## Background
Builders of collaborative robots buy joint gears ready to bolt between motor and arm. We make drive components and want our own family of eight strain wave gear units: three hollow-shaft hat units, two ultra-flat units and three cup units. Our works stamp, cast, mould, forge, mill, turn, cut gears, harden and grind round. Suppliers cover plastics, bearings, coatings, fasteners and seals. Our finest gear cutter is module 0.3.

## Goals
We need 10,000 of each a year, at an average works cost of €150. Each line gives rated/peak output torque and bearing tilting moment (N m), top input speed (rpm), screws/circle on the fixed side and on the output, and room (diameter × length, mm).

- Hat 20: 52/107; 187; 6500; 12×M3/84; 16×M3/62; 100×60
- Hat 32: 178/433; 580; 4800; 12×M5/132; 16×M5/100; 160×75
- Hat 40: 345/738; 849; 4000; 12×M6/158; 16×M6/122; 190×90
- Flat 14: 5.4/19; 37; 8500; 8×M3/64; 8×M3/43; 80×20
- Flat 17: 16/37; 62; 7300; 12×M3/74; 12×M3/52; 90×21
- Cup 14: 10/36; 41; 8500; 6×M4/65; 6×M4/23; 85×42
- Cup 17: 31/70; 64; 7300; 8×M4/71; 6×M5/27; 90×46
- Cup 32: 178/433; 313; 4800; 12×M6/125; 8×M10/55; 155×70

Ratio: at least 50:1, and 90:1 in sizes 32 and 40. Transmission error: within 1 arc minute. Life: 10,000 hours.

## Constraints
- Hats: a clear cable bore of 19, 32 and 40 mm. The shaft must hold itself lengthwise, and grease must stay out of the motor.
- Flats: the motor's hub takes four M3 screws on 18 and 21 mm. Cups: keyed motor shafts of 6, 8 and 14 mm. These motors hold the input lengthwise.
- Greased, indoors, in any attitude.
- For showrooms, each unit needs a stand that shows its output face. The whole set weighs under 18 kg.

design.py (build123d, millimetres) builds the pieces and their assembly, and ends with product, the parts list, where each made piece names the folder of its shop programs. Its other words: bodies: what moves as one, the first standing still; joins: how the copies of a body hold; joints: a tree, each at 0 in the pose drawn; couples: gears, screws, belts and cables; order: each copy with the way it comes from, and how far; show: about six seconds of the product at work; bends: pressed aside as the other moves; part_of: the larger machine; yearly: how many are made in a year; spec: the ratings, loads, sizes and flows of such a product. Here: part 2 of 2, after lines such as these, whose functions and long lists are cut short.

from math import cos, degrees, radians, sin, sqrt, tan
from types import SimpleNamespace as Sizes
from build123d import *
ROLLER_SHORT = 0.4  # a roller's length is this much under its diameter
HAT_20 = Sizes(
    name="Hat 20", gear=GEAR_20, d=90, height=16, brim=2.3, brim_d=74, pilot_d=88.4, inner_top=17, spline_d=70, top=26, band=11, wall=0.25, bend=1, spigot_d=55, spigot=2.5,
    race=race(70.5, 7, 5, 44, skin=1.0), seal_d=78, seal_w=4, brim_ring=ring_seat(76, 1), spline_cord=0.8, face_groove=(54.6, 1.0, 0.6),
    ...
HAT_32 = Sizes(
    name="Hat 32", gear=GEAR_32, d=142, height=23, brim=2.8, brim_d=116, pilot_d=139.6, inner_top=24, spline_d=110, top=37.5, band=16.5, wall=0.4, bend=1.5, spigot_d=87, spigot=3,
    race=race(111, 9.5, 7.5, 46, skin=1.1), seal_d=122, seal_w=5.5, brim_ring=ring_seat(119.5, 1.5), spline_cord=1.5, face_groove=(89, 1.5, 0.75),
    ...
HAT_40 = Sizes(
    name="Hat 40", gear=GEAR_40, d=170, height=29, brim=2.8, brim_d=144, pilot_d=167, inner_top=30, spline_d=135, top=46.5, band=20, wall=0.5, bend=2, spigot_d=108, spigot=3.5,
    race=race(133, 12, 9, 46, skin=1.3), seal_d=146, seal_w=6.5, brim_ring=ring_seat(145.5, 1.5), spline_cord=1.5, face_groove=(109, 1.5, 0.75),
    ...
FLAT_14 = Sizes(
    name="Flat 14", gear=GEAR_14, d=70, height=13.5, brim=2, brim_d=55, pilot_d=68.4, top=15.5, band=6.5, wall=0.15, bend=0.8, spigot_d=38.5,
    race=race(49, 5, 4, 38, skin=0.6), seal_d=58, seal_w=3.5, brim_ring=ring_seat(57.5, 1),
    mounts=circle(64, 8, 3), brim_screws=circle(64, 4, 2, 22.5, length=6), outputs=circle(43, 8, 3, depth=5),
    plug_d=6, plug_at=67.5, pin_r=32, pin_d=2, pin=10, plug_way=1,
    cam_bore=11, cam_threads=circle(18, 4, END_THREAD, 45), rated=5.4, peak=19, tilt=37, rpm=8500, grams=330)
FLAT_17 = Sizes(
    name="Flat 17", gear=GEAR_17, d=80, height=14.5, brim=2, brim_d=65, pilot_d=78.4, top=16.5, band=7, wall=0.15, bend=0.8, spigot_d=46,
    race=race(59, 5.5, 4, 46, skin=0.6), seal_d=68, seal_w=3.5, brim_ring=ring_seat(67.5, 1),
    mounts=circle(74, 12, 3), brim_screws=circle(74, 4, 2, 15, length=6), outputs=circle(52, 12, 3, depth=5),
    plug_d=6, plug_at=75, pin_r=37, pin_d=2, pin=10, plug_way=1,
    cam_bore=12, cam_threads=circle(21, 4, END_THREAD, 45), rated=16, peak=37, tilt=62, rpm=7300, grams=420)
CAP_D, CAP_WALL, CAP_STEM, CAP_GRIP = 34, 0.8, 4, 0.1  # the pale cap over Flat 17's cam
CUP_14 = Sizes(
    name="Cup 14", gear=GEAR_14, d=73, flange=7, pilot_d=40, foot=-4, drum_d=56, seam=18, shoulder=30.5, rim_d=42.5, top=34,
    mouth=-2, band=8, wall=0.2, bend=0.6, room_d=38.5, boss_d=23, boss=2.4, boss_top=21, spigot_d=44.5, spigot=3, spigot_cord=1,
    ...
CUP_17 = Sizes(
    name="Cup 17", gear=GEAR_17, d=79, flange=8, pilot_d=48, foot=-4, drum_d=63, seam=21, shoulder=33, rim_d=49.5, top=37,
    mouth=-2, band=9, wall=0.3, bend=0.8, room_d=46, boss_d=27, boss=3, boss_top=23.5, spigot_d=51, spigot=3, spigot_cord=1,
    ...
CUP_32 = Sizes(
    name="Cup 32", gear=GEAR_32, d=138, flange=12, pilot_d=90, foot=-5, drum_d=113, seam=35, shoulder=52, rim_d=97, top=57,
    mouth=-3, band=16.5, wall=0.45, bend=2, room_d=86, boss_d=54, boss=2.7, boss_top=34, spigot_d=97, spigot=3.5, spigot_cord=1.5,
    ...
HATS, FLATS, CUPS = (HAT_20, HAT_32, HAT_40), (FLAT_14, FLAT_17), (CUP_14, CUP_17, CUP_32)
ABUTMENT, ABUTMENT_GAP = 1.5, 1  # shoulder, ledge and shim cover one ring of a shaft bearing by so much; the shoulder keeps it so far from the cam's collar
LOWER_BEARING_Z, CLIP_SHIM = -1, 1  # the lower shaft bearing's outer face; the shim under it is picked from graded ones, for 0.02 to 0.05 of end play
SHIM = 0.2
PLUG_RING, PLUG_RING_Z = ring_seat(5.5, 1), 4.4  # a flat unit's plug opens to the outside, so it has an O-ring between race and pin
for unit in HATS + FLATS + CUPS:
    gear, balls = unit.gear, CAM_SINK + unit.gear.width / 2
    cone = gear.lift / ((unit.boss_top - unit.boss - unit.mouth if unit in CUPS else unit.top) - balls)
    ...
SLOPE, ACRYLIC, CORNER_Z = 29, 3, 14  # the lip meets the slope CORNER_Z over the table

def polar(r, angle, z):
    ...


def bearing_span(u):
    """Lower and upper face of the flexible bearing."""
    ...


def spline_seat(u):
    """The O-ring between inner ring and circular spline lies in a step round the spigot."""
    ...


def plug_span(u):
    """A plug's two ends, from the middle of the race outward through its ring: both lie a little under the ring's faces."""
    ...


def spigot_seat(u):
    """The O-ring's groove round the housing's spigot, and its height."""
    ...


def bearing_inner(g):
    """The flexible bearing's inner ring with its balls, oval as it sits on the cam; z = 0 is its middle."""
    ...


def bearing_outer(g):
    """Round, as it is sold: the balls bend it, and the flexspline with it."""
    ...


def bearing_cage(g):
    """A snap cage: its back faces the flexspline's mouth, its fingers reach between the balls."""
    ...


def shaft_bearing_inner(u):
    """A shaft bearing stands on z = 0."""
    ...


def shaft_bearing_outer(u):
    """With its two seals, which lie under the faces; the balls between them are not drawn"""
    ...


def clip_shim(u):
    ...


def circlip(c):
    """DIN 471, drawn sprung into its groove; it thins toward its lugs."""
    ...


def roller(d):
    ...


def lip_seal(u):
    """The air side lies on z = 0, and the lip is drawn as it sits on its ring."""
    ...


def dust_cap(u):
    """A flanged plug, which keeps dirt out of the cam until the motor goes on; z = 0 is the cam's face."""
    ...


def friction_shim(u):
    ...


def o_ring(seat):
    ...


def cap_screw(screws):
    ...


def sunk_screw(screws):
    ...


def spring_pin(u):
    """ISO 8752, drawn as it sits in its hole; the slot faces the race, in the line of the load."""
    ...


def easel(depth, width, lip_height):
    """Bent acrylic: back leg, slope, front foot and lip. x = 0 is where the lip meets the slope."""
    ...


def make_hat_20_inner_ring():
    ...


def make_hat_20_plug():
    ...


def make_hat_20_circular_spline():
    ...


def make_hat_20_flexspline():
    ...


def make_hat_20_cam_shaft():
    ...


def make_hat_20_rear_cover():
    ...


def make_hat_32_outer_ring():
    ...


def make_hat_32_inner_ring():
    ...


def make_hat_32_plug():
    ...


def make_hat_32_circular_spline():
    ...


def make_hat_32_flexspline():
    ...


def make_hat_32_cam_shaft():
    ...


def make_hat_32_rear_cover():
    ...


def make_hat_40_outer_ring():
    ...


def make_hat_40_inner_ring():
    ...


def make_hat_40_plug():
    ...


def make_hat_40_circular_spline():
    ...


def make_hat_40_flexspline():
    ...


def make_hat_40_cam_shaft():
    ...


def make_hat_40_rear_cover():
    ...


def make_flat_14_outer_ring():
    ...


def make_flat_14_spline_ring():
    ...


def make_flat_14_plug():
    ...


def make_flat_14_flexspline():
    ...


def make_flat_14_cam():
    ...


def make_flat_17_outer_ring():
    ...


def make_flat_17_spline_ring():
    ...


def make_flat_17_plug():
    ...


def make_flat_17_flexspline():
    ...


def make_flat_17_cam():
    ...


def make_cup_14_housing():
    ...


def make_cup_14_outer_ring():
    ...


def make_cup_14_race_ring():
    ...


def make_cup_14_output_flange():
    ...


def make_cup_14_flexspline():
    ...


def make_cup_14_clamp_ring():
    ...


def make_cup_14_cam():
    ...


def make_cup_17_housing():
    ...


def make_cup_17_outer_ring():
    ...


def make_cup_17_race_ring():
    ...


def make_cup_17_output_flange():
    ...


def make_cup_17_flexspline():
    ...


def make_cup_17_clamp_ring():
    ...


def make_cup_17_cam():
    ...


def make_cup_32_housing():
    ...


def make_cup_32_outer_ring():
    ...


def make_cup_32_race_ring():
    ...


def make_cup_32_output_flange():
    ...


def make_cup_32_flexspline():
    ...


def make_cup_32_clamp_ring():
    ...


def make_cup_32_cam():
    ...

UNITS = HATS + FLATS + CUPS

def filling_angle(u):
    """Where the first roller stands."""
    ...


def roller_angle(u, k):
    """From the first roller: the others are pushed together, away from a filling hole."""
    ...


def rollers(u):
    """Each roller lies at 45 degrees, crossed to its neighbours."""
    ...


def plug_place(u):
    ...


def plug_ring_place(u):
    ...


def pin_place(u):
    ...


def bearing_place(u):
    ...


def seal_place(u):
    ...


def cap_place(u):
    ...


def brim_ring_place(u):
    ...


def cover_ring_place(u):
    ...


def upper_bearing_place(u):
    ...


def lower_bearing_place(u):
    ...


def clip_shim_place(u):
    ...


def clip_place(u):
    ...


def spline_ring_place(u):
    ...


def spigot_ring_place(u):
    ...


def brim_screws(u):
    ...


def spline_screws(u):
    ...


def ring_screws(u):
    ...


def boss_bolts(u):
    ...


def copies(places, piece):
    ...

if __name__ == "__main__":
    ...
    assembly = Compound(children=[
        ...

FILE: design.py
        HAT_20.output * make_hat_20_inner_ring(),  # Hat 20 inner ring-1
        plug_place(HAT_20) * make_hat_20_plug(),  # Hat 20 plug-1
        HAT_20.output * make_hat_20_circular_spline(),  # Hat 20 circular spline-1
        HAT_20.place * make_hat_20_flexspline(),  # Hat 20 flexspline-1
        HAT_20.place * make_hat_20_cam_shaft(),  # Hat 20 cam shaft-1
        bearing_place(HAT_20) * bearing_inner(HAT_20.gear),  # Hat 20 bearing inner ring-1
        bearing_place(HAT_20) * bearing_cage(HAT_20.gear),  # Hat 20 bearing cage-1
        bearing_place(HAT_20) * bearing_outer(HAT_20.gear),  # Hat 20 bearing outer ring-1
        seal_place(HAT_20) * lip_seal(HAT_20),  # Hat 20 seal-1
        pin_place(HAT_20) * spring_pin(HAT_20),  # Hat 20 spring pin-1
        brim_ring_place(HAT_20) * o_ring(HAT_20.brim_ring),  # Hat 20 brim O-ring-1
        *copies(brim_screws(HAT_20), cap_screw(HAT_20.brim_screws)),  # Hat 20 brim screw
        spline_ring_place(HAT_20) * o_ring(spline_seat(HAT_20)),  # Hat 20 spline O-ring-1
        *copies(spline_screws(HAT_20), cap_screw(HAT_20.spline_screws)),  # Hat 20 spline screw
        HAT_20.place * make_hat_20_rear_cover(),  # Hat 20 rear cover-1
        cover_ring_place(HAT_20) * o_ring(HAT_20.cover.ring),  # Hat 20 cover O-ring-1
        upper_bearing_place(HAT_20) * shaft_bearing_inner(HAT_20),  # Hat 20 upper shaft bearing inner ring-1
        upper_bearing_place(HAT_20) * shaft_bearing_outer(HAT_20),  # Hat 20 upper shaft bearing outer ring-1
        lower_bearing_place(HAT_20) * shaft_bearing_inner(HAT_20),  # Hat 20 lower shaft bearing inner ring-1
        lower_bearing_place(HAT_20) * shaft_bearing_outer(HAT_20),  # Hat 20 lower shaft bearing outer ring-1
        clip_shim_place(HAT_20) * clip_shim(HAT_20),  # Hat 20 shim ring-1
        clip_place(HAT_20) * circlip(HAT_20.clip),  # Hat 20 circlip-1
        HAT_20.easel_place * easel(*HAT_20.easel),  # Hat 20 easel-1
        *copies(rollers(HAT_32), roller(HAT_32.race.roller)),  # Hat 32 roller
        HAT_32.place * make_hat_32_outer_ring(),  # Hat 32 outer ring-1
        HAT_32.output * make_hat_32_inner_ring(),  # Hat 32 inner ring-1
        plug_place(HAT_32) * make_hat_32_plug(),  # Hat 32 plug-1
        HAT_32.output * make_hat_32_circular_spline(),  # Hat 32 circular spline-1
        HAT_32.place * make_hat_32_flexspline(),  # Hat 32 flexspline-1
        HAT_32.place * make_hat_32_cam_shaft(),  # Hat 32 cam shaft-1
        bearing_place(HAT_32) * bearing_inner(HAT_32.gear),  # Hat 32 bearing inner ring-1
        bearing_place(HAT_32) * bearing_cage(HAT_32.gear),  # Hat 32 bearing cage-1
        bearing_place(HAT_32) * bearing_outer(HAT_32.gear),  # Hat 32 bearing outer ring-1
        seal_place(HAT_32) * lip_seal(HAT_32),  # Hat 32 seal-1
        pin_place(HAT_32) * spring_pin(HAT_32),  # Hat 32 spring pin-1
        brim_ring_place(HAT_32) * o_ring(HAT_32.brim_ring),  # Hat 32 brim O-ring-1
        *copies(brim_screws(HAT_32), cap_screw(HAT_32.brim_screws)),  # Hat 32 brim screw
        spline_ring_place(HAT_32) * o_ring(spline_seat(HAT_32)),  # Hat 32 spline O-ring-1
        *copies(spline_screws(HAT_32), cap_screw(HAT_32.spline_screws)),  # Hat 32 spline screw
        HAT_32.place * make_hat_32_rear_cover(),  # Hat 32 rear cover-1
        cover_ring_place(HAT_32) * o_ring(HAT_32.cover.ring),  # Hat 32 cover O-ring-1
        upper_bearing_place(HAT_32) * shaft_bearing_inner(HAT_32),  # Hat 32 upper shaft bearing inner ring-1
        upper_bearing_place(HAT_32) * shaft_bearing_outer(HAT_32),  # Hat 32 upper shaft bearing outer ring-1
        lower_bearing_place(HAT_32) * shaft_bearing_inner(HAT_32),  # Hat 32 lower shaft bearing inner ring-1
        lower_bearing_place(HAT_32) * shaft_bearing_outer(HAT_32),  # Hat 32 lower shaft bearing outer ring-1
        clip_shim_place(HAT_32) * clip_shim(HAT_32),  # Hat 32 shim ring-1
        clip_place(HAT_32) * circlip(HAT_32.clip),  # Hat 32 circlip-1
        HAT_32.easel_place * easel(*HAT_32.easel),  # Hat 32 easel-1
        *copies(rollers(HAT_40), roller(HAT_40.race.roller)),  # Hat 40 roller
        HAT_40.place * make_hat_40_outer_ring(),  # Hat 40 outer ring-1
        HAT_40.output * make_hat_40_inner_ring(),  # Hat 40 inner ring-1
        plug_place(HAT_40) * make_hat_40_plug(),  # Hat 40 plug-1
        HAT_40.output * make_hat_40_circular_spline(),  # Hat 40 circular spline-1
        HAT_40.place * make_hat_40_flexspline(),  # Hat 40 flexspline-1
        HAT_40.place * make_hat_40_cam_shaft(),  # Hat 40 cam shaft-1
        bearing_place(HAT_40) * bearing_inner(HAT_40.gear),  # Hat 40 bearing inner ring-1
        bearing_place(HAT_40) * bearing_cage(HAT_40.gear),  # Hat 40 bearing cage-1
        bearing_place(HAT_40) * bearing_outer(HAT_40.gear),  # Hat 40 bearing outer ring-1
        seal_place(HAT_40) * lip_seal(HAT_40),  # Hat 40 seal-1
        pin_place(HAT_40) * spring_pin(HAT_40),  # Hat 40 spring pin-1
        brim_ring_place(HAT_40) * o_ring(HAT_40.brim_ring),  # Hat 40 brim O-ring-1
        *copies(brim_screws(HAT_40), cap_screw(HAT_40.brim_screws)),  # Hat 40 brim screw
        spline_ring_place(HAT_40) * o_ring(spline_seat(HAT_40)),  # Hat 40 spline O-ring-1
        *copies(spline_screws(HAT_40), cap_screw(HAT_40.spline_screws)),  # Hat 40 spline screw
        HAT_40.place * make_hat_40_rear_cover(),  # Hat 40 rear cover-1
        cover_ring_place(HAT_40) * o_ring(HAT_40.cover.ring),  # Hat 40 cover O-ring-1
        upper_bearing_place(HAT_40) * shaft_bearing_inner(HAT_40),  # Hat 40 upper shaft bearing inner ring-1
        upper_bearing_place(HAT_40) * shaft_bearing_outer(HAT_40),  # Hat 40 upper shaft bearing outer ring-1
        lower_bearing_place(HAT_40) * shaft_bearing_inner(HAT_40),  # Hat 40 lower shaft bearing inner ring-1
        lower_bearing_place(HAT_40) * shaft_bearing_outer(HAT_40),  # Hat 40 lower shaft bearing outer ring-1
        clip_shim_place(HAT_40) * clip_shim(HAT_40),  # Hat 40 shim ring-1
        clip_place(HAT_40) * circlip(HAT_40.clip),  # Hat 40 circlip-1
        HAT_40.easel_place * easel(*HAT_40.easel),  # Hat 40 easel-1
        *copies(rollers(FLAT_14), roller(FLAT_14.race.roller)),  # Flat 14 roller
        FLAT_14.place * make_flat_14_outer_ring(),  # Flat 14 outer ring-1
        FLAT_14.output * make_flat_14_spline_ring(),  # Flat 14 spline ring-1
        plug_place(FLAT_14) * make_flat_14_plug(),  # Flat 14 plug-1
        FLAT_14.place * make_flat_14_flexspline(),  # Flat 14 flexspline-1
        FLAT_14.place * make_flat_14_cam(),  # Flat 14 cam-1
        bearing_place(FLAT_14) * bearing_inner(FLAT_14.gear),  # Flat 14 bearing inner ring-1
        bearing_place(FLAT_14) * bearing_cage(FLAT_14.gear),  # Flat 14 bearing cage-1
        bearing_place(FLAT_14) * bearing_outer(FLAT_14.gear),  # Flat 14 bearing outer ring-1
        seal_place(FLAT_14) * lip_seal(FLAT_14),  # Flat 14 seal-1
        pin_place(FLAT_14) * spring_pin(FLAT_14),  # Flat 14 spring pin-1
        brim_ring_place(FLAT_14) * o_ring(FLAT_14.brim_ring),  # Flat 14 brim O-ring-1
        *copies(brim_screws(FLAT_14), sunk_screw(FLAT_14.brim_screws)),  # Flat 14 brim screw
        plug_ring_place(FLAT_14) * o_ring(PLUG_RING),  # Flat 14 plug O-ring-1
        FLAT_14.easel_place * easel(*FLAT_14.easel),  # Flat 14 easel-1
        *copies(rollers(FLAT_17), roller(FLAT_17.race.roller)),  # Flat 17 roller
        FLAT_17.place * make_flat_17_outer_ring(),  # Flat 17 outer ring-1
        FLAT_17.output * make_flat_17_spline_ring(),  # Flat 17 spline ring-1
        plug_place(FLAT_17) * make_flat_17_plug(),  # Flat 17 plug-1
        FLAT_17.place * make_flat_17_flexspline(),  # Flat 17 flexspline-1
        FLAT_17.place * make_flat_17_cam(),  # Flat 17 cam-1
        bearing_place(FLAT_17) * bearing_inner(FLAT_17.gear),  # Flat 17 bearing inner ring-1
        bearing_place(FLAT_17) * bearing_cage(FLAT_17.gear),  # Flat 17 bearing cage-1
        bearing_place(FLAT_17) * bearing_outer(FLAT_17.gear),  # Flat 17 bearing outer ring-1
        seal_place(FLAT_17) * lip_seal(FLAT_17),  # Flat 17 seal-1
        pin_place(FLAT_17) * spring_pin(FLAT_17),  # Flat 17 spring pin-1
        brim_ring_place(FLAT_17) * o_ring(FLAT_17.brim_ring),  # Flat 17 brim O-ring-1
        *copies(brim_screws(FLAT_17), sunk_screw(FLAT_17.brim_screws)),  # Flat 17 brim screw
        plug_ring_place(FLAT_17) * o_ring(PLUG_RING),  # Flat 17 plug O-ring-1
        cap_place(FLAT_17) * dust_cap(FLAT_17),  # Flat 17 dust cap-1
        FLAT_17.easel_place * easel(*FLAT_17.easel),  # Flat 17 easel-1
        *copies(rollers(CUP_14), roller(CUP_14.race.roller)),  # Cup 14 roller
        CUP_14.place * make_cup_14_housing(),  # Cup 14 housing-1
        CUP_14.place * make_cup_14_outer_ring(),  # Cup 14 outer ring-1
        CUP_14.place * make_cup_14_race_ring(),  # Cup 14 race ring-1
        CUP_14.output * make_cup_14_output_flange(),  # Cup 14 output flange-1
        CUP_14.output * make_cup_14_flexspline(),  # Cup 14 flexspline-1
        CUP_14.output * make_cup_14_clamp_ring(),  # Cup 14 clamp ring-1
        CUP_14.place * make_cup_14_cam(),  # Cup 14 cam-1
        bearing_place(CUP_14) * bearing_inner(CUP_14.gear),  # Cup 14 bearing inner ring-1
        bearing_place(CUP_14) * bearing_cage(CUP_14.gear),  # Cup 14 bearing cage-1
        bearing_place(CUP_14) * bearing_outer(CUP_14.gear),  # Cup 14 bearing outer ring-1
        seal_place(CUP_14) * lip_seal(CUP_14),  # Cup 14 seal-1
        CUP_14.output * friction_shim(CUP_14),  # Cup 14 friction shim-1
        spigot_ring_place(CUP_14) * o_ring(spigot_seat(CUP_14)[0]),  # Cup 14 spigot O-ring-1
        *copies(ring_screws(CUP_14), cap_screw(CUP_14.ring_screws)),  # Cup 14 ring screw
        *copies(boss_bolts(CUP_14), cap_screw(CUP_14.boss_screws)),  # Cup 14 boss bolt
        CUP_14.easel_place * easel(*CUP_14.easel),  # Cup 14 easel-1
        *copies(rollers(CUP_17), roller(CUP_17.race.roller)),  # Cup 17 roller
        CUP_17.place * make_cup_17_housing(),  # Cup 17 housing-1
        CUP_17.place * make_cup_17_outer_ring(),  # Cup 17 outer ring-1
        CUP_17.place * make_cup_17_race_ring(),  # Cup 17 race ring-1
        CUP_17.output * make_cup_17_output_flange(),  # Cup 17 output flange-1
        CUP_17.output * make_cup_17_flexspline(),  # Cup 17 flexspline-1
        CUP_17.output * make_cup_17_clamp_ring(),  # Cup 17 clamp ring-1
        CUP_17.place * make_cup_17_cam(),  # Cup 17 cam-1
        bearing_place(CUP_17) * bearing_inner(CUP_17.gear),  # Cup 17 bearing inner ring-1
        bearing_place(CUP_17) * bearing_cage(CUP_17.gear),  # Cup 17 bearing cage-1
        bearing_place(CUP_17) * bearing_outer(CUP_17.gear),  # Cup 17 bearing outer ring-1
        seal_place(CUP_17) * lip_seal(CUP_17),  # Cup 17 seal-1
        CUP_17.output * friction_shim(CUP_17),  # Cup 17 friction shim-1
        spigot_ring_place(CUP_17) * o_ring(spigot_seat(CUP_17)[0]),  # Cup 17 spigot O-ring-1
        *copies(ring_screws(CUP_17), cap_screw(CUP_17.ring_screws)),  # Cup 17 ring screw
        *copies(boss_bolts(CUP_17), cap_screw(CUP_17.boss_screws)),  # Cup 17 boss bolt
        CUP_17.easel_place * easel(*CUP_17.easel),  # Cup 17 easel-1
        *copies(rollers(CUP_32), roller(CUP_32.race.roller)),  # Cup 32 roller
        CUP_32.place * make_cup_32_housing(),  # Cup 32 housing-1
        CUP_32.place * make_cup_32_outer_ring(),  # Cup 32 outer ring-1
        CUP_32.place * make_cup_32_race_ring(),  # Cup 32 race ring-1
        CUP_32.output * make_cup_32_output_flange(),  # Cup 32 output flange-1
        CUP_32.output * make_cup_32_flexspline(),  # Cup 32 flexspline-1
        CUP_32.output * make_cup_32_clamp_ring(),  # Cup 32 clamp ring-1
        CUP_32.place * make_cup_32_cam(),  # Cup 32 cam-1
        bearing_place(CUP_32) * bearing_inner(CUP_32.gear),  # Cup 32 bearing inner ring-1
        bearing_place(CUP_32) * bearing_cage(CUP_32.gear),  # Cup 32 bearing cage-1
        bearing_place(CUP_32) * bearing_outer(CUP_32.gear),  # Cup 32 bearing outer ring-1
        seal_place(CUP_32) * lip_seal(CUP_32),  # Cup 32 seal-1
        CUP_32.output * friction_shim(CUP_32),  # Cup 32 friction shim-1
        spigot_ring_place(CUP_32) * o_ring(spigot_seat(CUP_32)[0]),  # Cup 32 spigot O-ring-1
        *copies(ring_screws(CUP_32), cap_screw(CUP_32.ring_screws)),  # Cup 32 ring screw
        *copies(boss_bolts(CUP_32), cap_screw(CUP_32.boss_screws)),  # Cup 32 boss bolt
        CUP_32.easel_place * easel(*CUP_32.easel),  # Cup 32 easel-1
    ])


# ---------------------------------------------------------------- the product
AXIS = [sin(radians(SLOPE)), 0, cos(radians(SLOPE))]  # of all units, out of the slope
BACK = [-a for a in AXIS]
SWING, EASEL_GRAMS = 90, 930
BEARING_STEEL, GEAR_STEEL = "bearing steel 100Cr6", "alloy steel 42CrMo4"  # the gear steel is quenched and tempered before it is cut


def point(u, z):
    return list((u.place * Pos(0, 0, z)).position)


def radial(u, angle, way=1):
    return list((u.place * Pos(polar(way, angle, 0))).position - u.place.position)


def one(u, *names):
    return [f"{u.name} {name}-1" for name in names]


def many(u, name, count):
    return [f"{u.name} {name}-{k + 1}" for k in range(count)]


def pieces_of(u):
    g = u.gear
    made = lambda material, finish="bright steel", **more: {"material": material, "finish": finish, **more}
    screw = lambda c: {"bought": f"{'ISO10642' if u in FLATS else 'ISO4762'} M{c.size}x{c.length}", "finish": "blackened steel"}
    cord = lambda seat: {"bought": f"ORING {seat.bore:g}x{seat.cord}"}
    bearing = {"bought": f"flexible ball bearing {2 * g.cam_r:g} x {2 * g.bore_r:g} x {g.width}, {g.balls} balls", "material": "bearing steel", "finish": "bright steel"}
    seal_bore = u.output_d if u in CUPS else 2 * u.race.inner_r
    parts = {
        "outer ring": made(BEARING_STEEL, "blackened steel" if u is HAT_40 else "bright steel"),
        "flexspline": made(GEAR_STEEL, flexible=True),  # barrel and diaphragm bend, while brim or boss is rigid
        "roller": {"bought": f"bearing roller {u.race.roller} x {u.race.roller - ROLLER_SHORT:g}, hardened and ground", "material": "bearing steel", "finish": "bright steel"},
        "bearing inner ring": bearing, "bearing outer ring": bearing,
        "bearing cage": {**bearing, "material": "PA6-GF30", "finish": "#6f6c3c plastic" if u in HATS else "#a8732c plastic"},
        "seal": {"bought": f"thin-section rotary shaft seal {seal_bore:g} x {u.seal_d} x {u.seal_w}, with dust lip, {'FKM' if u in HATS else 'NBR'}",
                 "material": "rubber FKM" if u in HATS else "rubber NBR", "finish": "#c4552f rubber" if u in HATS else "black rubber"},
        "easel": {"bought": f"acrylic display easel {u.easel[1]} wide", "material": "acrylic", "finish": "clear"}}
    if u in CUPS:
        parts["friction shim"] = {"bought": f"diamond-coated friction shim {u.output_bore} x {u.boss_d} x {SHIM}, {u.boss_screws.count} holes", "material": "spring steel", "finish": "nickel"}
        parts |= {"housing": made(GEAR_STEEL), "race ring": made(BEARING_STEEL), "output flange": made(BEARING_STEEL), "clamp ring": made("steel C45"),
                  "cam": made(GEAR_STEEL), "spigot O-ring": cord(spigot_seat(u)[0]), "ring screw": screw(u.ring_screws), "boss bolt": screw(u.boss_screws)}
    else:
        pin = {"bought": f"slotted spring pin ISO 8752 {u.pin_d} x {u.pin}, heavy duty", "material": "spring steel", "finish": "oiled spring steel", "flexible": True}
        parts |= {"plug": made(BEARING_STEEL), "spring pin": pin, "brim O-ring": cord(u.brim_ring), "brim screw": screw(u.brim_screws)}
    if u in HATS:
        parts |= {"inner ring": made(BEARING_STEEL), "circular spline": made(GEAR_STEEL), "cam shaft": made(GEAR_STEEL),
                  "spline O-ring": cord(spline_seat(u)), "spline screw": screw(u.spline_screws),
                  "rear cover": made("aluminium 6061-T6", "aluminium"), "cover O-ring": cord(u.cover.ring),
                  "shim ring": {"bought": f"precision shim ring {u.shaft_d} x {u.shaft_d + 2 * ABUTMENT:g} x {CLIP_SHIM}, graded", "material": "spring steel", "finish": "bright steel"},
                  "circlip": {"bought": f"shaft circlip DIN 471 {u.shaft_d} x {u.clip.thick}, groove {2 * u.clip.r:g} x {u.clip.groove_w}",
                              "material": "spring steel", "finish": "blackened spring steel", "flexible": True}}
        for name, seals in (("upper", "2RZ"), ("lower", "2RS")):  # only the lower one, which keeps the grease from the motor, has seals that rub
            sealed = {"bought": f"sealed ball bearing {u.cover.bearing}-{seals}, {u.shaft_d} x {2 * u.cover.r:g} x {u.cover.width}", "material": "bearing steel", "finish": "bright steel"}
            parts |= {f"{name} shaft bearing inner ring": sealed, f"{name} shaft bearing outer ring": sealed}
    if u in FLATS:
        parts |= {"spline ring": made(GEAR_STEEL), "cam": made(GEAR_STEEL), "plug O-ring": cord(PLUG_RING)}
    if u is FLAT_17:
        parts["dust cap"] = {"bought": f"flanged protective plug {u.cam_bore} x {CAP_D}", "material": "LDPE", "finish": "#d8d8dc plastic"}
    folder = lambda name: f"{u.name} {name}".lower().replace(" ", "_")
    return {f"{u.name} {name}": part if "bought" in part else {"folder": folder(name), **part} for name, part in parts.items()}


def cam_of(u):
    return one(u, "cam shaft" if u in HATS else "cam")


def toothed_ring_of(u):
    return one(u, "circular spline" if u in HATS else "spline ring" if u in FLATS else "housing")


def inner_ring_of(u):
    return one(u, "inner ring" if u in HATS else "spline ring" if u in FLATS else "output flange")


def bearing_of(u):
    return one(u, "bearing inner ring", "bearing cage", "bearing outer ring")


def shaft_bearing_of(u, name):
    return one(u, f"{name} shaft bearing inner ring", f"{name} shaft bearing outer ring")

def on_shaft_of(u):
    return one(u, "upper shaft bearing inner ring", "lower shaft bearing inner ring", "shim ring", "circlip") if u in HATS else []


def cap_of(u):
    return one(u, "dust cap") if u is FLAT_17 else []


def output_of(u):
    if u in CUPS:
        return one(u, "output flange", "friction shim", "flexspline", "clamp ring", "bearing outer ring") + many(u, "boss bolt", u.boss_screws.count)
    if u in HATS:
        return one(u, "inner ring", "circular spline", "plug", "spring pin", "spline O-ring") + many(u, "spline screw", u.spline_screws.count)
    return one(u, "spline ring")


def bodies_of(u):
    return {f"{u.name} input": cam_of(u) + cap_of(u) + on_shaft_of(u) + one(u, "bearing inner ring", "bearing cage"), f"{u.name} output": output_of(u)}


def joints_of(u):
    """Both turn without end, about one line."""
    # A hat's shaft runs in its rear cover's bearings, between its shoulder and its circlip
    # The cam of a flat or cup lies in the flexible bearing alone; at work the motor's shaft carries it and holds it lengthwise
    return [{"name": f"{u.name} {name}", "type": "hinge", "on": "fixed", "moves": f"{u.name} {name}", "at": point(u, z), "axis": AXIS}
            for name, z in (("input", sum(bearing_span(u)) / 2), ("output", u.race.z))]


def shaft_joins_of(u):
    # The thin inner rings are a light push fit on the ground js5 journal
    # The outer rings are bonded with anaerobic retaining compound, so they neither creep nor leak in the warm aluminium
    return [[*one(u, f"{name} shaft bearing {ring} ring", seat), how] for name in ("upper", "lower")
            for ring, seat, how in (("inner", "cam shaft", "press"), ("outer", "rear cover", "glue"))] + [[*one(u, "circlip", "cam shaft"), "snap"]]


def joins_of(u):
    # The screws are set with thread locker, which also seals the boss bolts' through threads, and is not listed
    pressed = [one(u, "seal", "outer ring"),
               one(u, "bearing inner ring") + cam_of(u),  # pressed up to the collar, and bonded as well
               one(u, "bearing outer ring", "flexspline")]  # a snug fit that the oval's spring holds; a hand draws it out for service
    pressed.append(one(u, "race ring", "outer ring") if u in CUPS else one(u, "spring pin", "inner ring" if u in HATS else "outer ring"))
    pressed += [[cap, *cam_of(u)] for cap in cap_of(u)]
    # A hat stands on its shaft's end, and only leans on the easel's lip with the flexspline's brim
    return [[*pair, "press"] for pair in pressed] + (shaft_joins_of(u) if u in HATS else []) + [[*one(u, "housing" if u in CUPS else "flexspline", "easel"), "rests"]]


def ratio_of(u):
    """Input turns for one of the output: against the input where the flexspline is the output, with it where the flexspline is held."""
    return -u.gear.teeth / 2 if u in CUPS else u.gear.ring_teeth / 2


def put(copies, way, travel):
    return {"put": copies, "from": way, "travel": travel}


def order_of(u):
    # A cup's rollers drop into the open lower half of the race, and the outer ring is pressed down over them
    # The flexspline is pinched oval while the toothed ring goes over it, and the wave generator is turned as it goes in
    count, far = u.race.count, u.d
    if u in CUPS:
        slant = lambda k: list((Vector(radial(u, roller_angle(u, k))) + Vector(AXIS)).normalized())
        steps = [{"put": one(u, "race ring")}, put(one(u, "output flange"), AXIS, far), *[put([f"{u.name} roller-{k + 1}"], slant(k), far) for k in range(count)],
                 put(one(u, "outer ring"), AXIS, far), put(one(u, "seal"), AXIS, far),
                 put(one(u, "friction shim"), BACK, far), put(one(u, "flexspline"), BACK, far), put(one(u, "clamp ring"), BACK, far),
                 put(many(u, "boss bolt", u.boss_screws.count), BACK, far), put([f"@{u.name} housing"], BACK, far), put(many(u, "ring screw", u.ring_screws.count), AXIS, far)]
        groups = [{"group": f"{u.name} housing", "steps": [{"put": one(u, "housing")}, put(one(u, "spigot O-ring"), AXIS, 10)]}]
    else:
        mouth, depth = radial(u, filling_angle(u), u.plug_way), plug_span(u)[1] + 2 * u.race.roller
        screws = put(many(u, "brim screw", u.brim_screws.count), BACK, far)
        feed = lambda k: {**put([f"{u.name} roller-{k + 1}"], mouth, depth), **({"turn": {"at": point(u, 0), "axis": AXIS, "angle": -roller_angle(u, k)}} if k else {})}
        steps = [{"put": one(u, "outer ring")}, put(inner_ring_of(u), AXIS, far), *[feed(k) for k in reversed(range(count))],
                 put([f"@{u.name} plug"] if u in FLATS else one(u, "plug"), mouth, depth), put(one(u, "spring pin"), BACK, far), put(one(u, "seal"), AXIS, far),
                 put(one(u, "brim O-ring"), BACK, far), put(one(u, "flexspline"), BACK, far), *([screws] if u in FLATS else [])]
        groups = [{"group": f"{u.name} plug", "steps": [{"put": one(u, "plug")}, put(one(u, "plug O-ring"), mouth, depth)]}] if u in FLATS else []
    toothed_end = BACK if u in CUPS else AXIS
    generator, last = [{"put": cam_of(u)}, put(bearing_of(u), toothed_end, far)], [put([cap], AXIS, far) for cap in cap_of(u)]
    if u in HATS:  # the nest backs the brim until the wave generator is in; then the unit is turned over, and it backs the circular spline and the shaft's upper end
        steps += [put(one(u, "spline O-ring"), AXIS, far), put(one(u, "circular spline"), AXIS, far), put(many(u, "spline screw", u.spline_screws.count), AXIS, far)]
        groups.append({"group": f"{u.name} rear cover", "steps": [{"put": one(u, "rear cover")}, put(one(u, "cover O-ring"), AXIS, far)]})
        generator.append(put(shaft_bearing_of(u, "upper"), BACK, far))
        last += [put([f"@{u.name} rear cover"], BACK, far), screws, put(shaft_bearing_of(u, "lower"), BACK, far), put(one(u, "shim ring"), BACK, far), put(one(u, "circlip"), BACK, far)]
    return [*groups, {"group": f"{u.name} wave generator", "steps": generator},
            {"group": u.name, "steps": [*steps, put([f"@{u.name} wave generator"], toothed_end, far), *last]},
            put(one(u, "easel"), [0, 0, 1], far), put([f"@{u.name}"], AXIS, far)]


product = {
    "name": "Strain wave gear units for collaborative robot joints",
    "yearly": 10000,
    "part_of": "collaborative robot joint",
    "pieces": {name: part for u in UNITS for name, part in pieces_of(u).items()},
    "bodies": {"fixed": [], **{name: copies for u in UNITS for name, copies in bodies_of(u).items()}},
    "joins": [join for u in UNITS for join in joins_of(u)],
    "joints": [joint for u in UNITS for joint in joints_of(u)],
    # The wave generator has no teeth: it drives by bending the flexspline's teeth into the toothed ring's at two places
    "couples": [{"follows": f"{u.name} output", "drive": f"{u.name} input", "ratio": 1 / ratio_of(u),
                 "between": (one(u, "flexspline") if u in CUPS else toothed_ring_of(u)) + one(u, "bearing inner ring")} for u in UNITS],
    # It is the wave generator that bends the flexspline; drawn round, its tips stand in the toothed ring's, which fitted they clear
    "bends": [one(u, "flexspline") + toothed_ring_of(u) for u in UNITS],
    "order": [step for u in UNITS for step in order_of(u)],
    "show": [
        {"move": {f"{u.name} input": 720 for u in UNITS}, "seconds": 2, "steady": True},
        {"move": {f"{u.name} input": SWING * abs(ratio_of(u)) for u in UNITS}, "seconds": 2},
        {"move": {f"{u.name} input": 0 for u in UNITS}, "seconds": 2}],
    "spec": {
        "grams": sum(u.grams for u in UNITS) + EASEL_GRAMS,
        "loads": [load for u in UNITS for load in (  # the peak torque, and the tilting moment as a force one diameter out from the race
            {"joint": f"{u.name} output", "newton_metres": u.peak},
            {"on": inner_ring_of(u)[0], "newtons": round(1000 * u.tilt / u.d), "way": radial(u, 0), "at": point(u, u.race.z + u.d)})],
        "mates": [mate for u in UNITS for mate in (
            [*one(u, "housing" if u in CUPS else "outer ring"), f"PCD {2 * u.mounts.r:g}"],
            [*inner_ring_of(u), f"PCD {2 * u.outputs.r:g}"])]},
}
